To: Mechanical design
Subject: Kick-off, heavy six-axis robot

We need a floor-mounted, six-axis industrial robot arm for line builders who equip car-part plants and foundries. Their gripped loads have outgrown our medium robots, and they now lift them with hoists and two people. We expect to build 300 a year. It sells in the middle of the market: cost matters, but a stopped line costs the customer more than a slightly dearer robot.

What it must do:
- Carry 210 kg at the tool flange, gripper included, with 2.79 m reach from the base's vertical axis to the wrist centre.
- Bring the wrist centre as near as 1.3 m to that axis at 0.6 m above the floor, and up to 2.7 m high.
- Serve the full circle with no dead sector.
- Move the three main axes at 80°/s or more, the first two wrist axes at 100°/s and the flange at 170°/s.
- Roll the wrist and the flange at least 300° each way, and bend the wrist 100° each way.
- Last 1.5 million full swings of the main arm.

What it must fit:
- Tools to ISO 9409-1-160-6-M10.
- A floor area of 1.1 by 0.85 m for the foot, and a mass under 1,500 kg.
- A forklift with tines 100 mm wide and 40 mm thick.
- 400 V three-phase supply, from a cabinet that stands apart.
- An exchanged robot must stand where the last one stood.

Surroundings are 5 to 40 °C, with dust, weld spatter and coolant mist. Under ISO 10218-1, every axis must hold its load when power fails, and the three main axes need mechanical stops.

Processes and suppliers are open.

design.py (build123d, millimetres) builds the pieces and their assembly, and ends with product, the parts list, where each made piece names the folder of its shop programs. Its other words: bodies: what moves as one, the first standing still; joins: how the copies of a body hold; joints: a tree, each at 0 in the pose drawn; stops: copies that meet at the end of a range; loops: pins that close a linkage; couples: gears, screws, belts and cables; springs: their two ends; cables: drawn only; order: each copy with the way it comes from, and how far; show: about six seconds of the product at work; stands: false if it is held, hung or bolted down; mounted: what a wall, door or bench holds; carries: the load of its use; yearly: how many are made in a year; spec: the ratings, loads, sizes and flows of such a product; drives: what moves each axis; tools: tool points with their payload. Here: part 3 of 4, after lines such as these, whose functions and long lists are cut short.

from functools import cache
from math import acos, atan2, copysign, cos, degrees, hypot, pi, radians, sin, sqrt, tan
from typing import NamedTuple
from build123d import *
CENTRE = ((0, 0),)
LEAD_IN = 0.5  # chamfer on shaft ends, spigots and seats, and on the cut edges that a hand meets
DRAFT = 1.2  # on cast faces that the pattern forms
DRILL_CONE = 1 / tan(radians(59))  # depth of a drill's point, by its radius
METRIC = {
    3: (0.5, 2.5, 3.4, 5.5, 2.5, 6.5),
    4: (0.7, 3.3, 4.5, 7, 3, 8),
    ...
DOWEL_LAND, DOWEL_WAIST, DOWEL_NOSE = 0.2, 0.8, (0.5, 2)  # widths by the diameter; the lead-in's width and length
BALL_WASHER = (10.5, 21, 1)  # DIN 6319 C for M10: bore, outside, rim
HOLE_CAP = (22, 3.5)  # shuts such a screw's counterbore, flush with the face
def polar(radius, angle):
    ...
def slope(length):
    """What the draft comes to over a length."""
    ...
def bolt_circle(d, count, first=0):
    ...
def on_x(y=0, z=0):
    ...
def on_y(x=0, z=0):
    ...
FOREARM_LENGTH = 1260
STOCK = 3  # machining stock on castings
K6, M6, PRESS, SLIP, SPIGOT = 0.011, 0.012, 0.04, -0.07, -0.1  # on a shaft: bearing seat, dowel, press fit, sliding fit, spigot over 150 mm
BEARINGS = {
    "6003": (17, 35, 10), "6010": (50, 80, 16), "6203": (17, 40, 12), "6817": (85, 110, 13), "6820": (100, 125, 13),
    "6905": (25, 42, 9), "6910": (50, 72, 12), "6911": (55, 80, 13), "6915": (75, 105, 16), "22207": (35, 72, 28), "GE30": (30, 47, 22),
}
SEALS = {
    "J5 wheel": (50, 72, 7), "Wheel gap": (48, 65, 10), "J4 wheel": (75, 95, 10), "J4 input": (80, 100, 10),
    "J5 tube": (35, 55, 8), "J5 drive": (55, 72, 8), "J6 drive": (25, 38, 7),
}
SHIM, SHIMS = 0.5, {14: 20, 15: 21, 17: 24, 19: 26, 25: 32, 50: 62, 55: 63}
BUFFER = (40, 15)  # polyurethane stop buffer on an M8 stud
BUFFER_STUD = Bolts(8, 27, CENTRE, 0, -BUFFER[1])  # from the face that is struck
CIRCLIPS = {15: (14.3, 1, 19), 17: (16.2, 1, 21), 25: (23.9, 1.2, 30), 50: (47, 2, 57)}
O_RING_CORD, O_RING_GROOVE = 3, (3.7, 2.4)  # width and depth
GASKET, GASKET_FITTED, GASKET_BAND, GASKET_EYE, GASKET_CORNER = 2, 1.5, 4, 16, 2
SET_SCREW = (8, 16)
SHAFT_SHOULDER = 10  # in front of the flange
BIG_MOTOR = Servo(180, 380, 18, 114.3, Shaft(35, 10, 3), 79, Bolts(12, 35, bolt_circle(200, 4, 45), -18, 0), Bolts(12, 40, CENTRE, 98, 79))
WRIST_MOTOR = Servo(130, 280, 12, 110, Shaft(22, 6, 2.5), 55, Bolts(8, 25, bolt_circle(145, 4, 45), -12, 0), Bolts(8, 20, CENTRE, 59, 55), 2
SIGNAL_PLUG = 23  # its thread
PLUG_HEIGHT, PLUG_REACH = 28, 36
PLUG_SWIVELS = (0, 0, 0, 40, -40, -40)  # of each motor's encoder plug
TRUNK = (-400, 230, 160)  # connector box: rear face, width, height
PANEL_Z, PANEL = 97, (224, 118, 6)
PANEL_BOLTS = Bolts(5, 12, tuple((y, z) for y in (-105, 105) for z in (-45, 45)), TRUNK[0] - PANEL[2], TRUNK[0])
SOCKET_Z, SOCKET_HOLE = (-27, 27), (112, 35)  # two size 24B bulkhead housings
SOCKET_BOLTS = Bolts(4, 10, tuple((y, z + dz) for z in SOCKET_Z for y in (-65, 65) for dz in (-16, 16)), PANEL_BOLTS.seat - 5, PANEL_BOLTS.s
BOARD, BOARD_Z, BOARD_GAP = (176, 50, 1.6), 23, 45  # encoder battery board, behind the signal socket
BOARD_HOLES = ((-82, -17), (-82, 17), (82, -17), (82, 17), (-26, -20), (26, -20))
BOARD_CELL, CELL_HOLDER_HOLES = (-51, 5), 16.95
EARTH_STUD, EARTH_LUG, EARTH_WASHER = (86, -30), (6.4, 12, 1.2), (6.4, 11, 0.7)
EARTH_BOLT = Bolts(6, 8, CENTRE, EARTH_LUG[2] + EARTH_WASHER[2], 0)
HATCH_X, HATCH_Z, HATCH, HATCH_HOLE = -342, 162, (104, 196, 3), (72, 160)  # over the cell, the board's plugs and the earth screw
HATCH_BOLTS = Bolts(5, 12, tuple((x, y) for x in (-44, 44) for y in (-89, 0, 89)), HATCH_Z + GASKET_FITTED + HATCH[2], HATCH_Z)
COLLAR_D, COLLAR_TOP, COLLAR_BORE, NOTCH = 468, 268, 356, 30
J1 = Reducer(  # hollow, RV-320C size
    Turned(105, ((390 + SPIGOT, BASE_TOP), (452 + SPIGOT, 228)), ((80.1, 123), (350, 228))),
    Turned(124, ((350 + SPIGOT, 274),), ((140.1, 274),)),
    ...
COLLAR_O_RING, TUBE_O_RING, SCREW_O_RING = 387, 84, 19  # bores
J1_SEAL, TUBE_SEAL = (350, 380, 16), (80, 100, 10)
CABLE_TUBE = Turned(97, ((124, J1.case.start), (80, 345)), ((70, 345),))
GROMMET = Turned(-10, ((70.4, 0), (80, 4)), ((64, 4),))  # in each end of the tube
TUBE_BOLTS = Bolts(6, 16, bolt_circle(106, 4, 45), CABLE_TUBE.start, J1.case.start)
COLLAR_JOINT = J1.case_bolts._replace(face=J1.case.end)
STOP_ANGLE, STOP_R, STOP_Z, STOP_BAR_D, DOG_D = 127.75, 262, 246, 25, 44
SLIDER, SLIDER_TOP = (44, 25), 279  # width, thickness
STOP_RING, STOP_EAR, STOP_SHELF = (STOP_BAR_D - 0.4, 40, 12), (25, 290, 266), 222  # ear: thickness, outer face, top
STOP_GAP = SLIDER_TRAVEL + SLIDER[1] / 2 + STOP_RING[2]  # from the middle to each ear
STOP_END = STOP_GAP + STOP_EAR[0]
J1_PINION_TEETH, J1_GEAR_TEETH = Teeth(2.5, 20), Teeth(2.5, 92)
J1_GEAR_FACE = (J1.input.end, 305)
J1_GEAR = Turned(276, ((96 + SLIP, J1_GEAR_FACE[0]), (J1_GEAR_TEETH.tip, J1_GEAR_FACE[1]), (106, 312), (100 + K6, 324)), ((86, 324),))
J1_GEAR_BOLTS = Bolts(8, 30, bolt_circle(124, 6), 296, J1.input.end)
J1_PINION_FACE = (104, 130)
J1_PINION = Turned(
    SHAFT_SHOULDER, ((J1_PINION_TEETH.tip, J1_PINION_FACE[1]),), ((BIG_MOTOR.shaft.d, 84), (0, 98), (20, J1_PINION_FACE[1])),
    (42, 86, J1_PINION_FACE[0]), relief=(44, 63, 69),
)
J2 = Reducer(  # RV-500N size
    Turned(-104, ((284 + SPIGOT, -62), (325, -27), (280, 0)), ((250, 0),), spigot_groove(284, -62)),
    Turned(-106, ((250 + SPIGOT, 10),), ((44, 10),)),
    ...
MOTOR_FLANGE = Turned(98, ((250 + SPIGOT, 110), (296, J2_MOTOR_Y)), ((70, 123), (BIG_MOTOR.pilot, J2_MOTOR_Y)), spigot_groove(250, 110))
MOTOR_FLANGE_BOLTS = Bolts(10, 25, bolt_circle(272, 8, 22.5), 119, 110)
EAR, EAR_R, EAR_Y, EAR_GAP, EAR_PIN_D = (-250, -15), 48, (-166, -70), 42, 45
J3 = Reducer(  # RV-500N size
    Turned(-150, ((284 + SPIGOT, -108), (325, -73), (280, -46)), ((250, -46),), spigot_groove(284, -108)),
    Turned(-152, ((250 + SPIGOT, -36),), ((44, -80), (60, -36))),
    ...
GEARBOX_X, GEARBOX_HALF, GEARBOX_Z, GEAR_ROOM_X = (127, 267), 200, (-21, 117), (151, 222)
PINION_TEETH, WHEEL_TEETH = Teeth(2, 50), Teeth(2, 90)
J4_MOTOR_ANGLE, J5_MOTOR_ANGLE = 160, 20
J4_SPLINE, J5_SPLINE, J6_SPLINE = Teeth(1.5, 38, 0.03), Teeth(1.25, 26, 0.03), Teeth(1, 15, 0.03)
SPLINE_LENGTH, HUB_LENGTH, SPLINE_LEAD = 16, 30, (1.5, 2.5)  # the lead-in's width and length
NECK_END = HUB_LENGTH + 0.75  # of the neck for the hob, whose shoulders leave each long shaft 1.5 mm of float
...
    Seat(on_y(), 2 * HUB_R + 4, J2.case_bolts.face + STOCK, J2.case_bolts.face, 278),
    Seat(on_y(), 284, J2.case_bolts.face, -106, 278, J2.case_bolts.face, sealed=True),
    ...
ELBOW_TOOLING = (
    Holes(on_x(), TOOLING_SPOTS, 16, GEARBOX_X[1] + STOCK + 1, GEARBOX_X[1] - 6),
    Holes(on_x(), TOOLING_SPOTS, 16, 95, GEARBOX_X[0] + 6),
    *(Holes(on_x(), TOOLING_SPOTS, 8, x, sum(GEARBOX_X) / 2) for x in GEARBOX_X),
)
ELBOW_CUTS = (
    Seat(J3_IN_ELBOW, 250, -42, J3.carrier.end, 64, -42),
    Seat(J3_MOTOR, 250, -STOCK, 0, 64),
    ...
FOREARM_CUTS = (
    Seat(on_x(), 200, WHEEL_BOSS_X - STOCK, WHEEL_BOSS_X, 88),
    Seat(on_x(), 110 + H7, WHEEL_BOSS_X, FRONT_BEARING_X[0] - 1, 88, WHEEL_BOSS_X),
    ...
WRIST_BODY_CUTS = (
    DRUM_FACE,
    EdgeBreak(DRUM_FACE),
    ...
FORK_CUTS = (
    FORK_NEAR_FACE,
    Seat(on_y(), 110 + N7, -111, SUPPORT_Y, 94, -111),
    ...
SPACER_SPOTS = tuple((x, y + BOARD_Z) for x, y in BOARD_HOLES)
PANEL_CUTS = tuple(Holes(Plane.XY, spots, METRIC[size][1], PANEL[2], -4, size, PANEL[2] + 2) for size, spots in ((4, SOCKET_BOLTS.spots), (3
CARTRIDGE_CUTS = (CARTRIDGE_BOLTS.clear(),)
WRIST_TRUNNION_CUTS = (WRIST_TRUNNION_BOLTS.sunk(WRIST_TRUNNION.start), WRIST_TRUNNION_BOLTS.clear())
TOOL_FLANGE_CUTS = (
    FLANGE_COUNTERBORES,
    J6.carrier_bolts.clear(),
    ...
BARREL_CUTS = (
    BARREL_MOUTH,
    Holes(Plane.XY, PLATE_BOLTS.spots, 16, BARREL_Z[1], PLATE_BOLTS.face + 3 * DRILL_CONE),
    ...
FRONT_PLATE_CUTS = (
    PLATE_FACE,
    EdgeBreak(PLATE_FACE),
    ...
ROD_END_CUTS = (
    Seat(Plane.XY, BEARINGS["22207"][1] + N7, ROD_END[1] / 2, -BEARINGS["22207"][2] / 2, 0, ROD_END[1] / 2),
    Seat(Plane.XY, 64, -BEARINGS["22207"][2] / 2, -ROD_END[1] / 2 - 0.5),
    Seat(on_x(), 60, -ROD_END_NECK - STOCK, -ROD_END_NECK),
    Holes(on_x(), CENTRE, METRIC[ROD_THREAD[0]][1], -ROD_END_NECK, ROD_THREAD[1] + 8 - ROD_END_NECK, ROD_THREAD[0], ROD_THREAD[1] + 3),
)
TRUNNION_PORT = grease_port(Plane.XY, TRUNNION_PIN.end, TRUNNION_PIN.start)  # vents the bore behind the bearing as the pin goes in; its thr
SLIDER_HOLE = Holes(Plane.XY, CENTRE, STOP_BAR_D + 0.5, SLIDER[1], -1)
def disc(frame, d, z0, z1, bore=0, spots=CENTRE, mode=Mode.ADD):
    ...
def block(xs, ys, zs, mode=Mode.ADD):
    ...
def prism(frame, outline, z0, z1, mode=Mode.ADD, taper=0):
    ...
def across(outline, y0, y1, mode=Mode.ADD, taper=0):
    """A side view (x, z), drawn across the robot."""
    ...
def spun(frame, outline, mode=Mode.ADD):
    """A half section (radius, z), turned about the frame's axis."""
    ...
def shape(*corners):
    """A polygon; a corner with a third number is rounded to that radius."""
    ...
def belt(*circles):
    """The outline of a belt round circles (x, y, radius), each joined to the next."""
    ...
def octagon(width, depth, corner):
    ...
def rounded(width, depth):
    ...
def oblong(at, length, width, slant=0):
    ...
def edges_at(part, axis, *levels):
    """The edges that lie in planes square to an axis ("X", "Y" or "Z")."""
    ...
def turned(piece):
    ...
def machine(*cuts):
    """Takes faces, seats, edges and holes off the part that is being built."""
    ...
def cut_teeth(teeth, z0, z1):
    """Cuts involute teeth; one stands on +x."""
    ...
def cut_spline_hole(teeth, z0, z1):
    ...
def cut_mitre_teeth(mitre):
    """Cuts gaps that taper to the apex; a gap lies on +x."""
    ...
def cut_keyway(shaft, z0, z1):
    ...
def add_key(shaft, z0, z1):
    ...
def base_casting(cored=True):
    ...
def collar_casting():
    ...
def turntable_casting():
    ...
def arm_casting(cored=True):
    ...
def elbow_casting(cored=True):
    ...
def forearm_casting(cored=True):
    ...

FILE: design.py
@cache
def wrist_body_casting(cored=True):
    (rear, front), (near, far) = DRUM_X, WRIST_Y
    drum, neck = DRUM_D / 2, WRIST_NECK_D / 2
    with BuildPart() as head:
        spun(on_x(), shape((0, WRIST_HEAD_X - 12), (neck - 3, WRIST_HEAD_X - 12), (81, WRIST_HEAD_X + 8, 15), (81, 90), (0, 90)))
        across(belt((-150, 0, 79), (0, 0, WRIST_HEAD_R)), near - STOCK, far - 3, Mode.INTERSECT)
    with BuildPart() as body:
        spun(on_x(), shape((0, rear - STOCK), (drum, rear - STOCK), (drum, front - 12), (drum - 2, front - 10), (drum - 2, front - 0.4, 4), (neck, front + 1.7, 7), (neck, WRIST_HEAD_X), (0, WRIST_HEAD_X)))
        add(head.part)
        spun(on_y(), shape((0, 14), (66, 14), (80, 30, 10), (84, 44, 8), (WRIST_FLARE_R, 50, 10), (WRIST_FLARE_R, far), (0, far)))
        prism(on_y(rear + 16), oblong((0, 0), 30, 16), 4 - drum, -drum - 4, taper=10)  # zero mark
        disc(GREASE_PORTS["wrist"].frame, 28, GREASE_PORTS["wrist"].top, -60)
        if not cored:
            return body.part
        # Cored rooms
        room = ((0, rear - STOCK), (97, rear - STOCK), (97, -288), (63, -288), (63, -270), (45, -270), (45, -214), (58, -200, 8), (58, -100, 8), (47, -82), (47, -50), (42, -20), (0, -20))
        spun(on_x(), shape(*room), Mode.SUBTRACT)
        spun(on_y(), shape((0, near - STOCK), (25, near - STOCK), (25, -36), (44, -36, 6), (44, 59), (77, 59), (77, 61), (91, 61), (92, far), (0, far)), Mode.SUBTRACT)
    return body.part


def cover_outline():
    """The near cheek of the wrist fork, and its cover."""
    x, half, tip = COVER_END
    with BuildSketch() as outline:
        with BuildLine():
            hub = CenterArc((0, 0), COVER_R, 86, 188)
            Line(hub @ 1, (x, -half))
            ThreePointArc((x, -half), (tip, 0), (x, half))
            Line((x, half), hub @ 0)
        make_face()
        fillet(outline.vertices().group_by(Axis.X)[-1], 20)
    return outline.sketch


def far_cheek_outline():
    with BuildSketch() as far_cheek:
        with BuildLine():
            hub = CenterArc((0, 0), FAR_CHEEK_R, 72, 216)
            Polyline(hub @ 1, (170, -69), (170, 69), hub @ 0)
        make_face()
        fillet(far_cheek.vertices().group_by(Axis.X)[-1], 35)
    return far_cheek.sketch


@cache
def fork_casting(cored=True):
    face = J6.case_bolts.face + STOCK
    with BuildPart() as gusset:  # the far cheek carries all of J5's torque into the nose
        across(far_cheek_outline(), 40, FORK_GAP)
        plan = shape((FORK_BRIDGE_X - 18, FORK_GAP), (face, FORK_GAP), (face, 0), (FORK_BRIDGE_X, 0), (FORK_BRIDGE_X, FORK_GAP - 18))
        prism(Plane.XY, plan, -FAR_CHEEK_R, FAR_CHEEK_R, Mode.INTERSECT)
    with BuildPart() as fork:
        disc(on_x(), NOSE_D, FORK_BRIDGE_X, face)
        across(shape((FORK_BRIDGE_X, -70), (178, -102), (face, -102), (face, 102), (178, 102), (FORK_BRIDGE_X, 70)), -110, 110, Mode.INTERSECT)
        block((FORK_BRIDGE_X, 158), (-FORK_GAP, FORK_GAP), (-60, 60))
        across(cover_outline(), NEAR_CHEEK_Y - STOCK, -FORK_GAP)
        across(far_cheek_outline(), FORK_GAP, FAR_CHEEK_Y + STOCK)
        add(gusset.part)
        spun(on_y(CROSS_X), shape((0, -FORK_GAP), (38, -FORK_GAP), (38, 40, 12), (0, 40)))
        if not cored:
            return fork.part
        # Cored rooms
        across(belt(*SPUR_ROOM), NEAR_CHEEK_Y - STOCK, -111, Mode.SUBTRACT)
        disc(on_y(), 94, -111, -FORK_GAP, mode=Mode.SUBTRACT)
        spun(on_y(CROSS_X), shape((0, -111), (25, -111), (25, -34), (30, -34), (30, 32, 6), (0, 32)), Mode.SUBTRACT)
        spun(on_x(), shape((0, CROSS_X), (28, CROSS_X), (31, 187), (72, 187), (72, face), (0, face)), Mode.SUBTRACT)
        spun(on_y(), shape((0, FORK_GAP), (85, FORK_GAP), (85, 103), (J5_ROOM_R, 103), (J5_ROOM_R, FAR_CHEEK_Y + STOCK), (0, FAR_CHEEK_Y + STOCK)), Mode.SUBTRACT)
    return fork.part


def barrel_head():
    """The front plate's outline, with draft on the two sides that cross the parting."""
    half, flat, crown = PLATE / 2, PLATE / 2 - PLATE_CORNER, slope(PLATE / 2 - PLATE_CORNER) / 2
    head = ((half, flat), (flat, half - crown), (0, half + crown), (-flat, half - crown), (-half, flat))
    return shape(*head, *((-x, -y) for x, y in head))


@cache
def barrel_casting(cored=True):
    (rear, front), r = BARREL_Z, BARREL_D / 2
    with BuildPart() as barrel:
        prism(Plane.XY, barrel_head(), BARREL_HEAD - 30, front + STOCK)
        spun(Plane.XY, shape((0, BARREL_HEAD - 30), (r - 2, BARREL_HEAD - 30), (r + 8, BARREL_HEAD - 8, 20), (170, BARREL_HEAD), (170, front + STOCK), (0, front + STOCK)), Mode.INTERSECT)
        spun(Plane.XY, shape((0, rear), (BARREL_CAP[0] / 2 + 1, rear), (r, rear + 2 * slope(r), 30), (r, BARREL_HEAD), (0, BARREL_HEAD)))
        for side in (1, -1):
            spun(on_y(), shape((0, 0), (TRUNNION_BOSS_D / 2 + 30, 0), (TRUNNION_BOSS_D / 2, side * (TRUNNION_BOSS + STOCK)), (0, side * (TRUNNION_BOSS + STOCK))))
        for side, z in BARREL_PADS:
            prism(on_x(), oblong((0, z), 152, 38), side * 100, side * (r + 6), taper=2 * DRAFT)
        if cored:
            spun(Plane.XY, shape((0, rear), (38, rear), (38, rear + 16), (r - BARREL_WALL, rear + 16, 20), (r - BARREL_WALL, front + STOCK), (0, front + STOCK)), Mode.SUBTRACT)
    return barrel.part


@cache
def rod_end_casting():
    """The eye is at the origin, and the shank points along -x."""
    eye, thick, shank = ROD_END
    with BuildSketch() as outline:
        Circle(eye / 2)
        Rectangle(ROD_END_NECK + STOCK, shank, align=(Align.MAX, Align.CENTER))
        fillet([v for v in outline.vertices() if -eye / 2 < v.X < 0], 25)
    with BuildPart() as end:
        for side in (1, -1):
            prism(Plane.XY, outline.sketch, 0, side * thick / 2, taper=DRAFT)
    return end.part


# ---------------------------------------------------------------- made pieces


def make_base():
    with BuildPart() as base:
        add(base_casting())
        machine(FLOOR_SEATS, *BASE_CUTS)
    return base.part


def make_collar():
    with BuildPart() as collar:
        add(collar_casting())
        for x, y in J1.case_bolts.spots:
            angle = degrees(atan2(y, x))
            prism(Plane.XY, oblong(polar(hypot(x, y) + NOTCH / 2, angle), 2 * NOTCH, NOTCH, angle), J1.case_bolts.seat, COLLAR_TOP, Mode.SUBTRACT)
        machine(*COLLAR_CUTS)
    return collar.part


def make_turntable():
    with BuildPart() as turntable:
        add(turntable_casting())
        machine(*TURNTABLE_CUTS)
    return turntable.part


def make_lower_arm():
    with BuildPart() as arm:
        add(arm_casting())
        machine(*ARM_CUTS)
    return arm.part

def make_elbow_housing():
    with BuildPart() as elbow:
        add(elbow_casting())
        machine(*ELBOW_TOOLING, *ELBOW_CUTS)
    return elbow.part


def make_forearm():
    boss, spigot = WHEEL_BOSS_D / 2, (SPIGOT_D + SPIGOT) / 2
    with BuildPart() as forearm:
        add(forearm_casting())
        machine(*FOREARM_CUTS)
        spun(on_x(), shape((boss - LEAD_IN, WHEEL_BOSS_X), (boss, WHEEL_BOSS_X + LEAD_IN), (boss, SPIGOT_X), (ROOT_D, SPIGOT_X), (ROOT_D, WHEEL_BOSS_X)), Mode.SUBTRACT)
        spun(on_x(), shape((spigot - LEAD_IN, SPIGOT_X), (spigot, SPIGOT_X + LEAD_IN), (spigot, GEARBOX_X[1]), (ROOT_D, GEARBOX_X[1]), (ROOT_D, SPIGOT_X)), Mode.SUBTRACT)
        chamfer(max(edges_at(forearm, "X", GEARBOX_X[1]), key=lambda edge: edge.length), LEAD_IN)
        disc(on_x(), ROOT_D, *ROOT_GROOVE[1:], ROOT_GROOVE[0], mode=Mode.SUBTRACT)
    return forearm.part


def make_wrist_body():
    with BuildPart() as body:
        add(wrist_body_casting())
        machine(*WRIST_BODY_CUTS)
    return body.part


def make_wrist_fork():
    with BuildPart() as fork:
        add(fork_casting())
        machine(*FORK_CUTS)
    return fork.part


def make_balancer_barrel():
    with BuildPart() as barrel:
        add(barrel_casting())
        machine(*BARREL_CUTS)
    return barrel.part


def make_front_plate():
    with BuildPart() as plate:
        prism(Plane.XY, octagon(PLATE, PLATE, PLATE_CORNER), BARREL_Z[1], PLATE_FRONT)
        machine(*FRONT_PLATE_CUTS)
    return plate.part


def make_balancer_rod():
    return round_piece(ROD, PISTON_BOLT.tapped())


def make_rod_end():
    with BuildPart() as end:
        add(rod_end_casting())
        machine(*ROD_END_CUTS)
    return end.part


def make_stop_bar():
    with BuildPart() as bar:
        disc(Plane.XY, STOP_BAR_D, -STOP_END, STOP_END)
    return bar.part


def make_stop_slider():
    """Its foot runs over the collar's shelf, which keeps it upright."""
    (width, thick), foot, top = SLIDER, STOP_SHELF + 2 - STOP_Z, SLIDER_TOP - STOP_Z
    with BuildPart() as slider:
        prism(Plane.XY, shape((-width / 2, foot, 2), (width / 2, foot, 2), (width / 2, top, 4), (-width / 2, top, 4)), 0, thick)
        machine(SLIDER_HOLE)
    return slider.part


def round_piece(piece, *cuts):
    with BuildPart() as part:
        turned(piece)
        if piece.groove:
            cut_groove(piece)
        machine(*cuts)
    return part.part


def make_steady_bush():
    return round_piece(STEADY_BUSH)


def make_spring_disc():
    return round_piece(PISTON)


def make_spring_seat():
    return round_piece(SPRING_SEAT)


def make_guide_tube():
    return round_piece(GUIDE_TUBE)


def make_trunnion_pin():
    return round_piece(TRUNNION_PIN, TRUNNION_PORT)


def make_ear_pin():
    return round_piece(EAR_PIN, EAR_BOLT.clear())


def make_ear_pin_cap():
    return round_piece(EAR_CAP, EAR_CAP_THREAD)


def coil_spring(k):
    (outside, wire, *_), (rear, front) = SPRINGS[k], SPRING_SEATS[k]
    with BuildPart() as spring:
        disc(Plane.XY, outside, 0, front - rear, outside - 2 * wire)
    return spring.part


def make_outer_spring():
    return coil_spring(0)


def make_inner_spring():
    return coil_spring(1)


def make_cable_tube():
    return round_piece(CABLE_TUBE, TUBE_BOLTS.clear())


def make_motor_flange():
    return round_piece(MOTOR_FLANGE, *MOTOR_FLANGE_CUTS)


def make_centre_gear():
    with BuildPart() as gear:
        turned(J1_GEAR)
        machine(*J1_GEAR_CUTS)
        cut_teeth(J1_GEAR_TEETH, *J1_GEAR_FACE)
    return gear.part


def make_j1_pinion():
    with BuildPart() as pinion:
        turned(J1_PINION)
        cut_groove(J1_PINION)
        machine(BIG_MOTOR.end_screw.clear())
        cut_keyway(BIG_MOTOR.shaft, J1_PINION.start, J1_PINION.relief[1])
        cut_teeth(J1_PINION_TEETH, *J1_PINION_FACE)
    return pinion.part


def cut_groove(piece):
    d, z0, z1 = piece.groove
    disc(Plane.XY, 2 * d, z0, z1, d, mode=Mode.SUBTRACT)


def rim(piece):
    """From where to where a gear blank's largest step runs."""
    k = piece.outside.index(max(piece.outside))
    return (piece.outside[k - 1][1] if k else piece.start), piece.outside[k][1]


def keyed_gear(piece, teeth, shaft):
    with BuildPart() as gear:
        turned(piece)
        cut_keyway(shaft, piece.start, piece.end)
        cut_teeth(teeth, *rim(piece))
    return gear.part


def make_j4_pinion():
    return keyed_gear(J4_PINION, PINION_TEETH, WRIST_MOTOR.shaft)


def make_j5_pinion():
    return keyed_gear(J5_PINION, PINION_TEETH, WRIST_MOTOR.shaft)


def splined_gear(piece, teeth, spline):
    with BuildPart() as gear:
        turned(piece)
        cut_spline_hole(spline, piece.start, piece.end)
        cut_teeth(teeth, *rim(piece))
    return gear.part


def make_j4_wheel():
    return splined_gear(J4_WHEEL, WHEEL_TEETH, J4_SPLINE)


def make_j5_wheel():
    return splined_gear(J5_WHEEL, WHEEL_TEETH, J5_SPLINE)


def make_spur_gear():
    return keyed_gear(SPUR_GEAR, SPUR_TEETH, SPUR_SEAT)


def make_idler():
    with BuildPart() as idler:
        turned(IDLER)
        cut_teeth(IDLER_TEETH, *SPUR_Y)
    return idler.part


def make_idler_pin():
    return round_piece(IDLER_PIN)


def make_j6_coupling():
    with BuildPart() as coupling:
        turned(J6_COUPLING)
        cut_keyway(WRIST_MOTOR.shaft, J6_COUPLING.start, J6_COUPLING.relief[1])
        cut_spline_hole(J6_SPLINE, J6_COUPLING.start, J6_COUPLING.end)
    return coupling.part


def drive_shaft(sizes, spline):
    (start, end, bore), (wide, long), tip = sizes, SPLINE_LEAD, spline.tip / 2
    with BuildPart() as shaft:
        disc(Plane.XY, spline.tip, start, end, bore)
        for z, way in ((start, 1), (end, -1)):
            disc(Plane.XY, 2 * spline.tip, z + way * SPLINE_LENGTH, z + way * NECK_END, spline.relief, mode=Mode.SUBTRACT)
            spun(Plane.XY, shape((tip - wide, z), (tip + wide, z), (tip + wide, z + 2 * way * long)), Mode.SUBTRACT)
            cut_teeth(spline, z, z + way * SPLINE_LENGTH)
    return shaft.part


def make_j4_tube():
    return drive_shaft(J4_TUBE, J4_SPLINE)


def make_j5_tube():
    d, start, end = SEAL_LAND
    with BuildPart() as tube:
        add(drive_shaft(J5_TUBE, J5_SPLINE))
        disc(Plane.XY, 2 * d, start, end, d, mode=Mode.SUBTRACT)
    return tube.part


def make_j6_shaft():
    return drive_shaft(J6_SHAFT, J6_SPLINE)


def make_j5_drive_bevel():
    with BuildPart() as gear:
        turned(J5_DRIVE_BEVEL)
        cut_groove(J5_DRIVE_BEVEL)
        machine(BROACH_WAY)
        cut_spline_hole(J5_SPLINE, J5_DRIVE_BEVEL.start, J5_DRIVE_BEVEL.end)
        cut_mitre_teeth(BIG_MITRE)
    return gear.part


def make_j6_drive_bevel():
    with BuildPart() as gear:
        turned(J6_DRIVE_BEVEL)
        cut_groove(J6_DRIVE_BEVEL)
        machine(J6_BROACH_WAY)
        cut_spline_hole(J6_SPLINE, J6_DRIVE_BEVEL.start, J6_DRIVE_BEVEL.end)
        cut_mitre_teeth(SMALL_MITRE)
    return gear.part


def make_bevel_spacer():
    return round_piece(BEVEL_SPACER)


def sunk_key(shaft, z, mode, play=0):
    top = shaft.d / 2 + shaft.proud
    prism(on_x(), oblong((0, z), KEY_LENGTH - play, shaft.key - play, 90), top - shaft.key, top, mode)


def make_cross_shaft():
    with BuildPart() as shaft:
        turned(CROSS_SHAFT)
        cut_groove(CROSS_SHAFT)
        sunk_key(SPUR_SEAT, SPUR_KEY_Z, Mode.SUBTRACT)
        cut_mitre_teeth(SMALL_MITRE)
    return shaft.part


def keyed_bevel(piece, mitre, shaft):
    with BuildPart() as gear:
        turned(piece)
        cut_keyway(shaft, piece.start, piece.end)
        cut_mitre_teeth(mitre)
    return gear.part


def make_j5_bevel():
    return keyed_bevel(J5_BEVEL, BIG_MITRE, J5_INPUT)


def make_j6_bevel():
    return keyed_bevel(J6_BEVEL, SMALL_MITRE, J6_INPUT)


def make_cartridge():
    return round_piece(CARTRIDGE, *CARTRIDGE_CUTS)


def make_wrist_trunnion():
    return round_piece(WRIST_TRUNNION, *WRIST_TRUNNION_CUTS)


def make_cross_sleeve():
    return round_piece(CROSS_SLEEVE)


def make_tool_flange():
    return round_piece(TOOL_FLANGE, *TOOL_FLANGE_CUTS)


def flat_piece(outline, thick, bolts, opening=None):
    """A cover, or the gasket under it."""
    with BuildPart() as piece:
        prism(Plane.XY, outline, 0, thick)
        disc(Plane.XY, METRIC[bolts.size][2], 0, thick, spots=bolts.spots, mode=Mode.SUBTRACT)
        if opening:
            prism(Plane.XY, opening, 0, thick, Mode.SUBTRACT)
    return piece.part


def gasket(outline, bolts):
    with BuildSketch() as opening:
        add(outline)
        offset(amount=-GASKET_BAND - GASKET_CORNER, kind=Kind.INTERSECTION)
        with Locations(*bolts.spots):
            Circle(GASKET_EYE / 2 + GASKET_CORNER, mode=Mode.SUBTRACT)
        offset(amount=GASKET_CORNER)
    return flat_piece(outline, GASKET, bolts, opening.sketch)


def make_gear_cover():
    return flat_piece(cover_outline(), COVER_THICK, GEAR_COVER_BOLTS)


def make_gear_cover_gasket():
    return gasket(cover_outline(), GEAR_COVER_BOLTS)


def make_reducer_cover():
    return flat_piece(Circle(FAR_CHEEK_R), COVER_THICK, ROUND_COVER_BOLTS)


def make_reducer_cover_gasket():
    return gasket(Circle(FAR_CHEEK_R), ROUND_COVER_BOLTS)


def make_hatch():
    return flat_piece(rounded(*HATCH[:2]), HATCH[2], HATCH_BOLTS)


def make_hatch_gasket():
    return gasket(rounded(*HATCH[:2]), HATCH_BOLTS)


def make_barrel_cap():
    with BuildPart() as cap:
        disc(Plane.XY, BARREL_CAP[0], 0, BARREL_CAP[1])
        disc(Plane.XY, METRIC[5][2], 0, BARREL_CAP[1], spots=CAP_BOLTS.spots + CENTRE, mode=Mode.SUBTRACT)  # the middle one is the vent
    return cap.part


def make_connector_plate():
    with BuildPart() as plate:
        with BuildSketch():
            RectangleRounded(*PANEL[:2], 5)
            with Locations(*((0, z) for z in SOCKET_Z)):
                RectangleRounded(*SOCKET_HOLE, 2, mode=Mode.SUBTRACT)
            with Locations(*PANEL_BOLTS.spots):
                Circle(METRIC[5][2] / 2, mode=Mode.SUBTRACT)
        extrude(amount=PANEL[2])
        machine(*PANEL_CUTS)
    return plate.part


def make_battery_board():
    with BuildPart() as board:
        with BuildSketch():
            Rectangle(*BOARD[:2])
            with Locations(*BOARD_HOLES):
                Circle(1.6, mode=Mode.SUBTRACT)
            with Locations(BOARD_CELL), GridLocations(CELL_HOLDER_HOLES, 0, 2, 1):
                Circle(1.6, mode=Mode.SUBTRACT)
        extrude(amount=BOARD[2])
    return board.part


# ---------------------------------------------------------------- bought pieces


@cache
def make_screw(size, length):
    """ISO 4762."""
    head, socket = METRIC[size][3:5]
    with BuildPart() as screw:
        disc(Plane.XY, size, -length, 0)
        disc(Plane.XY, head, 0, size)
        with BuildSketch(Plane.XY.offset(size)):
            RegularPolygon(socket / 2, 6, major_radius=False)
        extrude(amount=-0.55 * size, mode=Mode.SUBTRACT)
    return screw.part


def make_ball_washer():
    bore, outside, edge = BALL_WASHER
    with BuildPart() as washer:
        spun(Plane.XY, shape((bore / 2, 0), (outside / 2, 0), (outside / 2, -edge), (bore / 2, -edge - DRILL_CONE * (outside - bore) / 2)))
    return washer.part


def make_hole_cap():
    with BuildPart() as cap:
        disc(Plane.XY, HOLE_CAP[0] + 0.3, -HOLE_CAP[1], 0)
        chamfer(edges_at(cap, "Z", -HOLE_CAP[1]), LEAD_IN)
    return cap.part


def make_key(shaft, z):
    """DIN 6885 form A."""
    with BuildPart() as key:
        sunk_key(shaft, z, Mode.ADD, 0.02)
    return key.part


def make_cover_screw():
    """ISO 7380 M5."""
    with BuildPart() as screw:
        spun(Plane.XY, shape((0, -GEAR_COVER_BOLTS.length), (2.5, -GEAR_COVER_BOLTS.length), (2.5, 0), (4.75, 0), (4.75, 0.4), (4, 1.6), (2, 2.75), (0, 2.75)))
        with BuildSketch(Plane.XY.offset(1)):
            RegularPolygon(1.5, 6, major_radius=False)
        extrude(amount=2, mode=Mode.SUBTRACT)
    return screw.part


def make_set_screw(size, length):
    """ISO 4026."""
    with BuildPart() as screw:
        disc(Plane.XY, size, -length, 0)
        with BuildSketch():
            RegularPolygon(size / 4, 6, major_radius=False)
        extrude(amount=-4, mode=Mode.SUBTRACT)
    return screw.part


@cache
def make_ring(bore, outside, width):
    with BuildPart() as ring:
        disc(Plane.XY, outside, 0, width, bore)
        if width > 5:
            chamfer(ring.edges().filter_by(GeomType.CIRCLE), LEAD_IN)
    return ring.part


@cache
def make_dowel(d, length):
    """A diamond pin: the m6 shank lies below z = 0, and the head's two lands look along y."""
    shank, head, end, (wide, long) = (d + M6) / 2, (d + SPIGOT) / 2, length / 2, DOWEL_NOSE
    land, waist = DOWEL_LAND * d / 2, DOWEL_WAIST * d / 2
    apex = sqrt(head**2 - land**2) * waist / (waist - land)
    with BuildSketch() as flats:
        Circle(d)
        add(shape((waist, 0), (0, apex), (-waist, 0), (0, -apex)), mode=Mode.SUBTRACT)
    with BuildPart() as pin:
        spun(Plane.XY, shape((0, -end), (shank - LEAD_IN, -end), (shank, LEAD_IN - end), (shank, 0), (head, 0), (head, end - long), (head - wide, end), (0, end)))
        prism(Plane.XY, flats.sketch, 0, end, Mode.SUBTRACT)
    return pin.part


def make_buffer():
    """The face that is struck lies on z = 0."""
    with BuildPart() as buffer:
        spun(Plane.XY, shape((0, 0), (BUFFER[0] / 2, 0, 3), (BUFFER[0] / 2, -BUFFER[1]), (0, -BUFFER[1])))
        disc(Plane.XY, BUFFER_STUD.size, -BUFFER_STUD.length, -BUFFER[1])
    return buffer.part


def bearing_ring(number, inner):
    bore, outside, width = BEARINGS[number]
    path, ball, play = (bore + outside) / 2, 0.06 * (outside - bore), 0.03
    with BuildPart() as ring:
        add(make_ring(bore, path, width) if inner else make_ring(path + 2 * play, outside, width))
        with Locations((0, 0, width / 2)):
            Torus(path / 2, ball if inner else ball + play, mode=Mode.ADD if inner else Mode.SUBTRACT)
    return ring.part


def make_inner_ring(number):
    return bearing_ring(number, True)


def make_outer_ring(number):
    return bearing_ring(number, False)


def make_pivot_ball():
    """The inner ring of a spherical plain bearing, whose middle is the origin."""
    bore, outside, width = BEARINGS["GE30"]
    with BuildPart() as ring:
        with Locations((0, 0, -width / 2)):
            add(make_ring(bore, outside, width))
        Sphere(PIVOT_BALL / 2, mode=Mode.INTERSECT)
    return ring.part


def make_pivot_race():
    """Its outer ring."""
    with BuildPart() as ring:
        with Locations((0, 0, -PIVOT_RACE / 2)):
            add(make_ring(*BEARINGS["GE30"][:2], PIVOT_RACE))
        Sphere((PIVOT_BALL - SLIP) / 2, mode=Mode.SUBTRACT)
    return ring.part


@cache
def make_circlip(shaft):
    """DIN 471; it bears on z = 0."""
    groove, thick, outside = CIRCLIPS[shaft]
    with BuildPart() as clip:
        disc(Plane.XY, outside, -thick, 0, groove)
        block((0, outside), (-1, 1), (-thick, 0), Mode.SUBTRACT)
    return clip.part


@cache
def make_o_ring(bore):
    with BuildPart() as ring:
        Torus((bore + O_RING_CORD) / 2, O_RING_CORD / 2)
    return ring.part


def cut_o_ring_groove(bore, face, way, spots=CENTRE):
    width, depth = O_RING_GROOVE
    disc(Plane.XY, bore + 2 * width, face, face + way * depth, bore, spots, Mode.SUBTRACT)


def motor_o_ring(motor):
    return round(motor.pilot) + 4


@cache
def make_motor(motor):
    half = motor.frame / 2
    with BuildPart() as case:
        with BuildSketch():
            Rectangle(motor.frame, motor.frame)
            with GridLocations(motor.frame, motor.frame, 2, 2):
                Circle(0.225 * motor.frame, mode=Mode.SUBTRACT)
        extrude(amount=-motor.length)
        chamfer(edges_at(case, "Z", -motor.length), 3)
        disc(Plane.XY, motor.frame - 1, 6 - motor.length, -2 * motor.flange)  # the stator shows as a rib in each hollow corner
        prism(Plane.XY, octagon(motor.frame, motor.frame, 6), -motor.flange, 0)
        disc(Plane.XY, motor.pilot + SLIP, 0, 5)
        for socket, thread in zip(motor.sockets, (motor.power_plug, SIGNAL_PLUG)):
            disc(socket, thread, 0, 10)
        cut_o_ring_groove(motor_o_ring(motor), 0, -1)
        machine(motor.bolts.clear())
        disc(Plane.XY, motor.shaft.d + 8.06, 40 - motor.length, 5, mode=Mode.SUBTRACT)
        disc(Plane.XY, half + 2, 119 - motor.length, -39, mode=Mode.SUBTRACT)
    return case.part


@cache
def make_rotor(motor):
    with BuildPart() as rotor:
        disc(Plane.XY, motor.frame / 2, 120 - motor.length, -40)
        disc(Plane.XY, motor.shaft.d + 8, 41 - motor.length, SHAFT_SHOULDER)
        disc(Plane.XY, motor.shaft.d - 0.02, SHAFT_SHOULDER, motor.shaft_end)
        add_key(motor.shaft, SHAFT_SHOULDER + 2, motor.shaft_end - 18)
        machine(motor.end_screw.tapped())
    return rotor.part


def make_plug(thread):
    """A keyed right-angle plug with a coupling nut; the cable leaves along +x."""
    with BuildPart() as plug:
        spun(Plane.XY, shape((0, 0), (thread / 2 + 4, 0), (thread / 2 + 4, 13), (thread / 2 + 1, 13), (thread / 2 + 1, PLUG_HEIGHT + thread / 2 + 1, 8), (0, PLUG_HEIGHT + thread / 2 + 1)))
        disc(on_x(0, PLUG_HEIGHT), thread - 2, 0, PLUG_REACH)
        disc(Plane.XY, thread, 0, 11, mode=Mode.SUBTRACT)
    return plug.part


def make_reducer_case(reducer, *cuts):
    flange = rim(reducer.case)
    with BuildPart() as case:
        turned(reducer.case)
        machine(reducer.case_bolts.clear()._replace(top=flange[0], bottom=flange[1]), *cuts)
        if reducer is J1:
            cut_o_ring_groove(COLLAR_O_RING, reducer.case.end, -1)
            cut_o_ring_groove(TUBE_O_RING, reducer.case.start, 1)
        else:
            cut_groove(reducer.case)
        if reducer is not J5:
            machine(reducer.case_bolts.dowelled(-1))
    return case.part


def make_carrier(reducer, crank_radius=0):
    """A reducer's output carrier; the large ones show the three spur gears on their crankshafts."""
    bolts, back = reducer.carrier_bolts, reducer.carrier.start
    with BuildPart() as carrier:
        turned(reducer.carrier)
        if reducer is J5:
            machine(bolts.sunk(reducer.carrier.end), bolts.clear())
        else:
            machine(bolts.tapped(), bolts.dowelled(1))
        cut_o_ring_groove(reducer.o_ring, bolts.face, 1 if reducer is J5 else -1)
        if reducer is J1:
            cut_o_ring_groove(SCREW_O_RING, bolts.face, -1, bolts.spots)
        if crank_radius:
            cranks = bolt_circle(2 * crank_radius, 3, 60)
            disc(Plane.XY, 30, back - 15, back, spots=cranks)
            disc(Plane.XY, 2 * crank_radius - reducer.input.outside[-1][0] - 0.2, back - 13, back - 2, spots=cranks)
    return carrier.part


def make_input_gear(reducer):
    with BuildPart() as gear:
        turned(reducer.input)
        cut_keyway(BIG_MOTOR.shaft, SHAFT_SHOULDER, BIG_MOTOR.shaft_end)
    return gear.part


def make_j4_input():
    with BuildPart() as sleeve:
        turned(J4.input)
        cut_spline_hole(J4_SPLINE, J4.input.start, J4.input.start + HUB_LENGTH + 2)
    return sleeve.part


def key_middle(reducer):
    return (reducer.input.start + reducer.input.outside[0][1]) / 2


def make_input_shaft(reducer, shaft, end_screw):
    with BuildPart() as part:
        turned(reducer.input)
        sunk_key(shaft, key_middle(reducer), Mode.SUBTRACT)
        machine(end_screw.tapped())
    return part.part


def make_socket():
    """A size 24B bulkhead housing with its insert; the flange bears on z = 0."""
    with BuildPart() as socket:
        prism(Plane.XY, octagon(140, 44, 2), -5, 0)
        prism(Plane.XY, octagon(118, 42, 4), -29, -5)
        prism(Plane.XY, octagon(108, 33, 3), -29, -14, Mode.SUBTRACT)
        prism(Plane.XY, octagon(SOCKET_HOLE[0] - 2, SOCKET_HOLE[1] - 1, 3), 0, 14)
        disc(Plane.XY, METRIC[4][2], -5, 0, spots=[(y, z - SOCKET_Z[0]) for y, z in SOCKET_BOLTS.spots[:4]], mode=Mode.SUBTRACT)
    return socket.part


def make_harness_clamp():
    with BuildPart() as clamp:
        disc(on_y(0, CLAMP_BORE / 2 + 4), CLAMP_BORE + 6, -10, 10, CLAMP_BORE)
        block((-8, 55), (-10, 10), (0, CLAMP_BOLT.seat))
        machine(CLAMP_BOLT.clear())
    return clamp.part


def make_spacer():
    """A hexagon spacer, M3 male and female."""
    with BuildPart() as spacer:
        with BuildSketch():
            RegularPolygon(2.75, 6, major_radius=False)
        extrude(amount=BOARD_GAP)
        disc(Plane.XY, 3, -5, 0)
        disc(Plane.XY, 3, BOARD_GAP - 8, BOARD_GAP, mode=Mode.SUBTRACT)
    return spacer.part


# ---------------------------------------------------------------- places of the copies


def up(frame, z, turn=0):
    return frame * Pos(0, 0, z) * Rot(0, 0, turn)


def meshing(teeth, turn, mate):
    """How the mate on +x of a gear is turned, so that their teeth mesh."""
    return (180 - turn * teeth.count / mate.count + 180 / mate.count) % (360 / mate.count)


def in_groove(frame, groove):
    return up(frame, sum(groove[1:]) / 2)


def screws(bolts, *frames):
    return [place * make_screw(bolts.size, bolts.length) for frame in frames for place in bolts.places(frame)]


def dowel(bolts, frame, side):
    """Pressed into the tapped piece (1) or the other (-1), with its lands along the bolt circle."""
    x, y = bolts.dowelled(side).spots[0]
    return up(frame * Pos(x, y, 0), bolts.face, degrees(atan2(y, x))) * Rot(90 + 90 * side * bolts.way, 0, 0) * make_dowel(*bolts.dowel)


def seal(name):
    shaft, bore, width = SEALS[name]
    return make_ring(shaft - LIP, bore + LIP / 2, width)


def shim(bore):
    return make_ring(bore + 0.1, SHIMS[bore], SHIM)


FLIP = Rot(180, 0, 0)
O_RING_SUNK = O_RING_GROOVE[1] / 2
AT_J1, AT_J2, AT_J3 = J1_CARRIER.location, J2_AXIS.location, FOREARM * J3_IN_ELBOW.location
HUB, HEAD = ARM * on_y().location, ARM * J3_IN_ARM.location
AT_J4, AT_J5, AT_J6 = FOREARM * on_x().location, WRIST * on_y().location, WRIST * on_x().location
AT_IDLER, AT_CROSS = WRIST * on_y(IDLER_X).location, WRIST * on_y(CROSS_X).location
AT_EAR = ARM * on_y(*EAR).location
AT_PANEL = BASE * PANEL_AXIS.location

TRUNNIONS = [BALANCER * Rot(90 * side, 0, 0) for side in (1, -1)]
MOTOR_KINDS = (BIG_MOTOR, BIG_MOTOR, BIG_MOTOR, WRIST_MOTOR, WRIST_MOTOR, WRIST_MOTOR)
MOTORS = [J1_MOTOR.location, AT_J2 * J2_MOTOR.location, *(FOREARM * plane.location for plane in (J3_MOTOR, *WRIST_MOTOR_PLANES))]
PINION_TURNS = [angle + meshing(WHEEL_TEETH, 0, PINION_TEETH) for angle in (J4_MOTOR_ANGLE, J5_MOTOR_ANGLE)]
ROTOR_TURNS = (meshing(J1_GEAR_TEETH, 0, J1_PINION_TEETH), 0, 0, PINION_TURNS[0] - 90, PINION_TURNS[1] - 90, -90)
ROTORS = [up(motor, 0, turn) for motor, turn in zip(MOTORS, ROTOR_TURNS)]
PLUGS = [[up(place * socket.location, 0, turn) for socket, turn in zip(kind.sockets, (0, swivel))] for place, kind, swivel in zip(MOTORS, MOTOR_KINDS, PLUG_SWIVELS)]
BIG_HALF_PITCH, SMALL_HALF_PITCH = 180 / BIG_MITRE.count, 180 / SMALL_MITRE.count
IDLER_TURN = meshing(SPUR_TEETH, SMALL_HALF_PITCH, IDLER_TEETH)
CROSS_TURN = meshing(IDLER_TEETH, IDLER_TURN, SPUR_TEETH)
CROSS_SHAFTS = [up(AT_J5, 0, SMALL_HALF_PITCH), up(AT_CROSS, 0, CROSS_TURN)]
J5_INPUT_AT, J6_INPUT_AT = up(AT_J5, 0, -BIG_HALF_PITCH), up(AT_J6, 0, CROSS_TURN - SMALL_HALF_PITCH)
CROSS_BEARINGS = [up(frame, z) for frame in (AT_J5, AT_CROSS) for z in (SPUR_GEAR.end, CROSS_BORES[1][1])]
PORT_LINKS = {
    "J1": Pos(), "J2": AT_J2, "J3": ARM, "gearbox": FOREARM, "wrist": WRIST, "fork": WRIST, "flange": AT_J6,
    "J1 outlet": BASE, "J2 outlet": ARM, "J3 outlet": ARM, "gearbox outlet": FOREARM,
    "J4": FOREARM, "J4 outlet": WRIST, "wrist outlet": WRIST, "J5 outlet": WRIST, "fork outlet": WRIST,
}
GREASE_PLUGS = [up(PORT_LINKS[name] * port.frame.location, port.top) * Rot(180 * (port.bottom > port.top), 0, 0) for name, port in GREASE_PORTS.items()]
GREASE_PLUGS += [up(place, TRUNNION_PIN.end - 2) for place in TRUNNIONS]
AT_STOP = BASE * STOP_AXIS.location
BUFFERS = [*(face.location for face in J2_BUFFERS), *(ARM * face.location for face in J3_BUFFERS)]
BOARD_AT = AT_PANEL * Pos(0, BOARD_Z, TRUNK[0] + BOARD_GAP)
EARTHS = (AT_PANEL * Pos(*EARTH_STUD, TRUNK[0]), BASE * BASE_EARTH.location)
AT_HATCH = BASE * HATCH_AXIS.location
LOCKS = [link * hole.frame.location for link, hole in zip((Pos(), Pos(), ARM, WRIST, BASE), (*TRUNNION_LOCKS, EAR_LOCK, SLEEVE_LOCK, BAR_LOCK))]
COVERED = ((GEAR_COVER_BOLTS, AT_J5), (ROUND_COVER_BOLTS, AT_J5), (HATCH_BOLTS, AT_HATCH))
GASKET_SUNK = (GASKET - GASKET_FITTED) / 2
CLAMPS = (SHOULDER_CLAMP.location, FOREARM * ELBOW_CLAMP.location, BASE * BASE_CLAMP.location, *(ARM * plane.location for plane in ARM_CLAMPS))
CAPPED = ((FOREARM_BOLTS, ROOT_X), (J4.carrier_bolts, FOREARM_LENGTH + DRUM_X[1]))
BIG_DOWELS = (
    (J1.case_bolts, BASE, 1), (COLLAR_JOINT, BASE, 1), (J1.carrier_bolts, AT_J1, -1),
    (J2.case_bolts, HUB, 1), (J2.carrier_bolts, AT_J2, -1), (J3.case_bolts, HEAD, 1), (J3.carrier_bolts, AT_J3, -1),
)
SMALL_DOWELS = ((FOREARM_BOLTS, AT_J4, 1), (J4.case_bolts, AT_J4, 1), (J4.carrier_bolts, AT_J4, -1), (J6.case_bolts, AT_J6, 1), (J6.carrier_bolts, AT_J6, -1))
LIP = 0.4  # by which a lip seal is tight on its shaft; a rubber-cased one is half as tight in its bore

if __name__ == "__main__":
    spur_gear, cross_shaft, trunnion_pin = make_spur_gear(), make_cross_shaft(), make_trunnion_pin()
    main_plug, power_plug, signal_plug = (make_plug(size) for size in (BIG_MOTOR.power_plug, WRIST_MOTOR.power_plug, SIGNAL_PLUG))
    socket, spacer, buffer = make_socket(), make_spacer(), make_buffer()
    cover_screw, grease_plug, harness_clamp = make_cover_screw(), make_set_screw(10, 10), make_harness_clamp()
    set_screw, grommet = make_set_screw(*SET_SCREW), round_piece(GROMMET)
    key, ball_washer, hole_cap = make_key(SPUR_SEAT, SPUR_KEY_Z), make_ball_washer(), make_hole_cap()
    pivot_ball, pivot_race = make_pivot_ball(), make_pivot_race()
    assembly = Compound(children=[
        BASE * make_base(),  # Base-1
        up(AT_PANEL, PANEL_BOLTS.seat) * make_connector_plate(),  # Connector plate-1
        *screws(PANEL_BOLTS, AT_PANEL),  # Connector plate screw
        *[AT_PANEL * Pos(0, z, PANEL_BOLTS.seat) * socket for z in SOCKET_Z],  # Base socket
        *screws(SOCKET_BOLTS, AT_PANEL),  # Socket screw
        *[AT_PANEL * Pos(*spot, TRUNK[0]) * spacer for spot in SPACER_SPOTS],  # Board spacer
        BOARD_AT * make_battery_board(),  # Battery board-1
        *[BOARD_AT * Pos(*spot, BOARD[2]) * make_screw(3, 6) for spot in BOARD_HOLES],  # Board screw
        *[place * make_ring(*EARTH_LUG) for place in EARTHS],  # Earth lug
        *[up(place, EARTH_LUG[2]) * make_ring(*EARTH_WASHER) for place in EARTHS],  # Earth lock washer
        *screws(EARTH_BOLT, *EARTHS),  # Earth screw
        up(AT_HATCH, HATCH_Z - GASKET_SUNK) * make_hatch_gasket(),  # Hatch gasket-1
        up(AT_HATCH, HATCH_Z + GASKET_FITTED) * make_hatch(),  # Hatch-1
        BASE * make_reducer_case(J1, TUBE_BOLTS.tapped(), COLLAR_JOINT.dowelled(1)),  # J1 reducer case-1
        AT_J1 * make_carrier(J1),  # J1 reducer carrier-1
        AT_J1 * round_piece(J1.input, J1_GEAR_BOLTS.tapped()),  # J1 reducer input-1
        BASE * make_cable_tube(),  # Cable tube-1
        *screws(TUBE_BOLTS, BASE),  # Cable tube screw
        up(BASE, J1.case.start + O_RING_SUNK) * make_o_ring(TUBE_O_RING),  # Tube O-ring-1
        *[place * grommet for place in (up(BASE, CABLE_TUBE.end), up(BASE, CABLE_TUBE.start) * FLIP)],  # Grommet
        up(BASE, J1.case.end - O_RING_SUNK) * make_o_ring(COLLAR_O_RING),  # Collar O-ring-1
        BASE * make_collar(),  # Collar-1
        up(BASE, J1.case.end + J1_SEAL[2]) * make_ring(J1_SEAL[0] - LIP, *J1_SEAL[1:]),  # J1 lip seal-1
        *screws(J1.case_bolts, BASE),  # Collar screw
        AT_STOP * make_stop_bar(),  # Stop bar-1
        up(AT_STOP, -SLIDER[1] / 2) * make_stop_slider(),  # Stop slider-1
        *[up(AT_STOP, z) * make_ring(*STOP_RING) for z in (-STOP_GAP, STOP_GAP - STOP_RING[2])],  # Stop ring
        *[place * buffer for place in BUFFERS],  # Buffer
        *[dowel(*joint) for joint in BIG_DOWELS],  # Main dowel
        *[dowel(*joint) for joint in SMALL_DOWELS],  # Wrist dowel
        up(AT_J1, J1.carrier.end - O_RING_SUNK) * make_o_ring(J1.o_ring),  # J1 O-ring-1
        *[AT_J1 * Pos(*spot, J1.carrier.end - O_RING_SUNK) * make_o_ring(SCREW_O_RING) for spot in J1.carrier_bolts.spots],  # Carrier hole O-ring
        AT_J1 * make_centre_gear(),  # Centre gear-1
        *screws(J1_GEAR_BOLTS, AT_J1),  # Centre gear screw
        up(AT_J1, J1_GEAR.outside[2][1]) * make_inner_ring("6820"),  # Inner ring 6820-1
        up(AT_J1, J1_GEAR.outside[2][1]) * make_outer_ring("6820"),  # Outer ring 6820-1
        Pos() * make_turntable(),  # Turntable-1
        up(AT_J1, 327) * make_ring(TUBE_SEAL[0] - LIP, *TUBE_SEAL[1:]),  # Tube lip seal-1
        *screws(J1.carrier_bolts, AT_J1),  # Turntable screw
        ROTORS[0] * make_j1_pinion(),  # J1 pinion-1
        AT_J2 * make_motor_flange(),  # Motor flange-1
        in_groove(AT_J2, MOTOR_FLANGE.groove) * make_o_ring(MOTOR_FLANGE.groove[0]),  # Motor flange O-ring-1
        *screws(MOTOR_FLANGE_BOLTS, AT_J2),  # Motor flange screw
        *[place * make_motor(BIG_MOTOR) for place in MOTORS[:3]],  # Main motor
        *[place * make_rotor(BIG_MOTOR) for place in ROTORS[:3]],  # Main rotor
        *[place * make_motor(WRIST_MOTOR) for place in MOTORS[3:]],  # Wrist motor
        *[place * make_rotor(WRIST_MOTOR) for place in ROTORS[3:]],  # Wrist rotor
        *[up(place, -O_RING_SUNK) * make_o_ring(motor_o_ring(BIG_MOTOR)) for place in MOTORS[:3]],  # Main motor O-ring
        *[up(place, -O_RING_SUNK) * make_o_ring(motor_o_ring(WRIST_MOTOR)) for place in MOTORS[3:]],  # Wrist motor O-ring
        *screws(BIG_MOTOR.bolts, *MOTORS[:3]),  # Main motor screw
        *screws(WRIST_MOTOR.bolts, *MOTORS[3:]),  # Wrist motor screw
        *screws(BIG_MOTOR.end_screw, *ROTORS[:3]),  # Main shaft screw
        *[places[0] * main_plug for places in PLUGS[:3]],  # Main power plug
        *[places[0] * power_plug for places in PLUGS[3:]],  # Power plug
        *[places[1] * signal_plug for places in PLUGS],  # Encoder plug
        *[place * harness_clamp for place in CLAMPS],  # Harness clamp
        *screws(CLAMP_BOLT, *CLAMPS),  # Clamp screw
        *[place * grease_plug for place in GREASE_PLUGS],  # Grease plug
        *[up(place, SET_SCREW[1]) * set_screw for place in LOCKS],  # Set screw
        ARM * make_lower_arm(),  # Lower arm-1
        HUB * make_reducer_case(J2),  # J2 reducer case-1
        AT_J2 * make_carrier(J2, 66),  # J2 reducer carrier-1
        ROTORS[1] * make_input_gear(J2),  # J2 reducer input-1
        up(AT_J2, J2.carrier.end - O_RING_SUNK) * make_o_ring(J2.o_ring),  # J2 O-ring-1
        in_groove(HUB, J2.case.groove) * make_o_ring(J2.case.groove[0]),  # J2 case O-ring-1
        *screws(J2.case_bolts, HUB),  # J2 case screw
        *screws(J2.carrier_bolts, AT_J2),  # J2 carrier screw
        HEAD * make_reducer_case(J3),  # J3 reducer case-1
        AT_J3 * make_carrier(J3, 58),  # J3 reducer carrier-1
        ROTORS[2] * make_input_gear(J3),  # J3 reducer input-1
        up(AT_J3, J3.carrier.end - O_RING_SUNK) * make_o_ring(J3.o_ring),  # J3 O-ring-1
        in_groove(HEAD, J3.case.groove) * make_o_ring(J3.case.groove[0]),  # J3 case O-ring-1
        *screws(J3.case_bolts, HEAD),  # J3 case screw
        *screws(J3.carrier_bolts, AT_J3),  # J3 carrier screw
        BALANCER * make_balancer_barrel(),  # Balancer barrel-1
        up(BALANCER, CAP_BOLTS.seat) * make_barrel_cap(),  # Barrel cap-1
        *screws(CAP_BOLTS, BALANCER),  # Barrel cap screw
        BALANCER * make_front_plate(),  # Front plate-1
        *screws(PLATE_BOLTS, BALANCER),  # Front plate screw
        BALANCER * make_spring_seat(),  # Spring seat-1
        up(BALANCER, GUIDE_TUBE.end) * make_ring(ROD_WIPER[0] - LIP, *ROD_WIPER[1:]),  # Rod wiper-1
        BALANCER * make_guide_tube(),  # Guide tube-1
        *[up(BALANCER, z) * make_ring(*ROD_BUSH) for z in (GUIDE_TUBE.start, GUIDE_TUBE.end - ROD_BUSH[2])],  # Rod bush
        up(BALANCER, PISTON.end) * make_ring(*ROD_BUFFER),  # Rod buffer-1
        BALANCER * make_balancer_rod(),  # Balancer rod-1
        BALANCER * make_spring_disc(),  # Spring disc-1
        *screws(PISTON_BOLT, BALANCER),  # Disc screw
        up(BALANCER, SPRING_SEATS[0][0]) * make_outer_spring(),  # Outer spring-1
        up(BALANCER, SPRING_SEATS[1][0]) * make_inner_spring(),  # Inner spring-1
        up(BALANCER, ROD_REACH) * Plane((0, 0, 0), x_dir=(0, 0, 1), z_dir=(0, 1, 0)).location * make_rod_end(),  # Rod end-1
        up(AT_EAR, EYE_BEARING_Y[0]) * make_inner_ring("22207"),  # Inner ring 22207-1
        up(AT_EAR, EYE_BEARING_Y[0]) * make_outer_ring("22207"),  # Outer ring 22207-1
        AT_EAR * make_ear_pin(),  # Ear pin-1
        AT_EAR * make_ear_pin_cap(),  # Ear pin cap-1
        *screws(EAR_BOLT, AT_EAR),  # Ear pin screw
        *[place * trunnion_pin for place in TRUNNIONS],  # Trunnion pin
        *[up(place, PIVOT_Y) * pivot_ball for place in TRUNNIONS],  # Inner ring GE30
        *[up(place, PIVOT_Y) * pivot_race for place in TRUNNIONS],  # Outer ring GE30
        FOREARM * make_elbow_housing(),  # Elbow housing-1
        ROTORS[3] * make_j4_pinion(),  # J4 pinion-1
        ROTORS[4] * make_j5_pinion(),  # J5 pinion-1
        *[up(place, J5_PINION.end) * make_ring(9, 28, 3) for place in ROTORS[3:5]],  # Shaft washer
        *screws(WRIST_MOTOR.end_screw, *ROTORS[3:5]),  # Shaft screw
        AT_J4 * make_j4_wheel(),  # J4 wheel-1
        AT_J4 * make_j5_wheel(),  # J5 wheel-1
        AT_J4 * make_j6_coupling(),  # J6 coupling-1
        up(AT_J4, WAVE_SPRING_X) * make_ring(*WAVE_SPRING),  # Wave spring-1
        up(AT_J4, WAVE_SPRING_X) * FLIP * seal("J5 wheel"),  # J5 wheel seal-1
        up(AT_J4, J4_WHEEL.inside[1][1]) * FLIP * seal("Wheel gap"),  # Wheel gap seal-1
        up(AT_J4, J4_WHEEL.end - 1) * FLIP * seal("J4 wheel"),  # J4 wheel seal-1
        up(AT_J4, BULKHEAD_X[1]) * FLIP * seal("J4 input"),  # J4 input seal-1
        up(AT_J4, J4.input.end) * FLIP * seal("J5 tube"),  # J5 tube seal-1
        up(AT_J4, WAVE_SPRING_X + WAVE_SPRING[2]) * make_inner_ring("6010"),  # Inner ring 6010-1
        up(AT_J4, WAVE_SPRING_X + WAVE_SPRING[2]) * make_outer_ring("6010"),  # Outer ring 6010-1
        up(AT_J4, J4_WHEEL.start) * make_inner_ring("6910"),  # Inner ring 6910-1
        up(AT_J4, J4_WHEEL.start) * make_outer_ring("6910"),  # Outer ring 6910-1
        up(AT_J4, FRONT_BEARING_X[0]) * make_inner_ring("6915"),  # Inner ring 6915-1
        up(AT_J4, FRONT_BEARING_X[0]) * make_outer_ring("6915"),  # Outer ring 6915-1
        FOREARM * make_forearm(),  # Forearm-1
        in_groove(AT_J4, ROOT_GROOVE) * make_o_ring(ROOT_GROOVE[0]),  # Forearm O-ring-1
        *[place * ball_washer for bolts, _ in CAPPED for place in bolts.places(AT_J4)],  # Ball washer
        *[AT_J4 * Pos(*spot, face) * hole_cap for bolts, face in CAPPED for spot in bolts.spots],  # Hole cap
        *screws(FOREARM_BOLTS, AT_J4),  # Forearm screw
        AT_J4 * make_j4_tube(),  # J4 tube-1
        AT_J4 * make_j5_tube(),  # J5 tube-1
        AT_J4 * make_steady_bush(),  # Steady bush-1
        AT_J4 * make_j6_shaft(),  # J6 shaft-1
        AT_J4 * make_reducer_case(J4),  # J4 reducer case-1
        AT_J4 * make_carrier(J4),  # J4 reducer carrier-1
        AT_J4 * make_j4_input(),  # J4 reducer input-1
        up(AT_J4, J4.carrier.end - O_RING_SUNK) * make_o_ring(J4.o_ring),  # J4 O-ring-1
        in_groove(AT_J4, J4.case.groove) * make_o_ring(J4.case.groove[0]),  # J4 case O-ring-1
        *screws(J4.case_bolts, AT_J4),  # J4 case screw
        *screws(J4.carrier_bolts, AT_J4),  # J4 carrier screw
        WRIST * make_wrist_body(),  # Wrist body-1
        AT_J6 * make_cartridge(),  # Cartridge-1
        *screws(CARTRIDGE_BOLTS, AT_J6),  # Cartridge screw
        AT_J6 * make_j5_drive_bevel(),  # J5 drive bevel-1
        up(AT_J6, J5_DRIVE_BEVEL.groove[2] + SHIM) * make_inner_ring("6010"),  # Inner ring 6010-2
        up(AT_J6, J5_DRIVE_BEVEL.groove[2] + SHIM) * make_outer_ring("6010"),  # Outer ring 6010-2
        up(AT_J6, J5_DRIVE_BEVEL.groove[2]) * shim(50),  # Shim 50-1
        up(AT_J6, J5_DRIVE_BEVEL.groove[2]) * make_circlip(50),  # Circlip 50-1
        up(AT_J6, CARTRIDGE.inside[1][1]) * make_inner_ring("6911"),  # Inner ring 6911-1
        up(AT_J6, CARTRIDGE.inside[1][1]) * make_outer_ring("6911"),  # Outer ring 6911-1
        AT_J6 * make_j6_drive_bevel(),  # J6 drive bevel-1
        up(AT_J6, CARTRIDGE.inside[1][1] - 2) * FLIP * seal("J5 drive"),  # J5 drive seal-1
        up(AT_J6, J6_DRIVE_BEVEL.start + 2) * seal("J6 drive"),  # J6 drive seal-1
        up(AT_J6, SMALL_MITRE.toe) * FLIP * make_ring(0, BEVEL_CAP[0] + LIP / 2, BEVEL_CAP[1]),  # Bevel cap-1
        up(AT_J6, CARTRIDGE.end) * shim(55),  # Shim 55-1
        up(AT_J6, J6_DRIVE_BEVEL.outside[0][1] - SHIM) * shim(25),  # Shim 25-1
        up(AT_J5, -J5_BEVEL.start) * shim(19),  # Shim 19-1
        *[up(place, CROSS_BORES[2][1]) * shim(17) for place in CROSS_SHAFTS],  # Shim 17
        up(AT_J6, CROSS_X - J6_BEVEL.start) * shim(14),  # Shim 14-1
        *[up(AT_J6, z) * make_inner_ring("6905") for z in (BEVEL_FLOOR, BEVEL_SPACER.end)],  # Inner ring 6905
        *[up(AT_J6, z) * make_outer_ring("6905") for z in (BEVEL_FLOOR, BEVEL_SPACER.end)],  # Outer ring 6905
        AT_J6 * make_bevel_spacer(),  # Bevel spacer-1
        up(AT_J6, J6_DRIVE_BEVEL.groove[2]) * shim(25),  # Shim 25-2
        up(AT_J6, J6_DRIVE_BEVEL.groove[2]) * make_circlip(25),  # Circlip 25-1
        WRIST * make_wrist_fork(),  # Wrist fork-1
        AT_J5 * make_reducer_case(J5),  # J5 reducer case-1
        AT_J5 * make_carrier(J5),  # J5 reducer carrier-1
        J5_INPUT_AT * make_input_shaft(J5, J5_INPUT, J5_END_SCREW),  # J5 reducer input-1
        up(AT_J5, J5.carrier.start + O_RING_SUNK) * make_o_ring(J5.o_ring),  # J5 O-ring-1
        in_groove(AT_J5, J5.case.groove) * make_o_ring(J5.case.groove[0]),  # J5 case O-ring-1
        *screws(J5.case_bolts, AT_J5),  # J5 case screw
        *screws(J5.carrier_bolts, AT_J5),  # J5 carrier screw
        J5_INPUT_AT * make_key(J5_INPUT, key_middle(J5)),  # J5 key-1
        J5_INPUT_AT * FLIP * make_j5_bevel(),  # J5 bevel-1
        up(AT_J5, J5_END_SCREW.seat) * make_ring(9, 28, 3),  # Shaft washer-3
        *screws(J5_END_SCREW, AT_J5),  # Shaft screw
        AT_J5 * make_wrist_trunnion(),  # Wrist trunnion-1
        *screws(WRIST_TRUNNION_BOLTS, AT_J5),  # Trunnion screw
        up(AT_J5, SUPPORT_Y) * FLIP * make_inner_ring("6817"),  # Inner ring 6817-1
        up(AT_J5, SUPPORT_Y) * FLIP * make_outer_ring("6817"),  # Outer ring 6817-1
        up(AT_J4, REAR_BEARING_X[0]) * make_inner_ring("6817"),  # Inner ring 6817-2
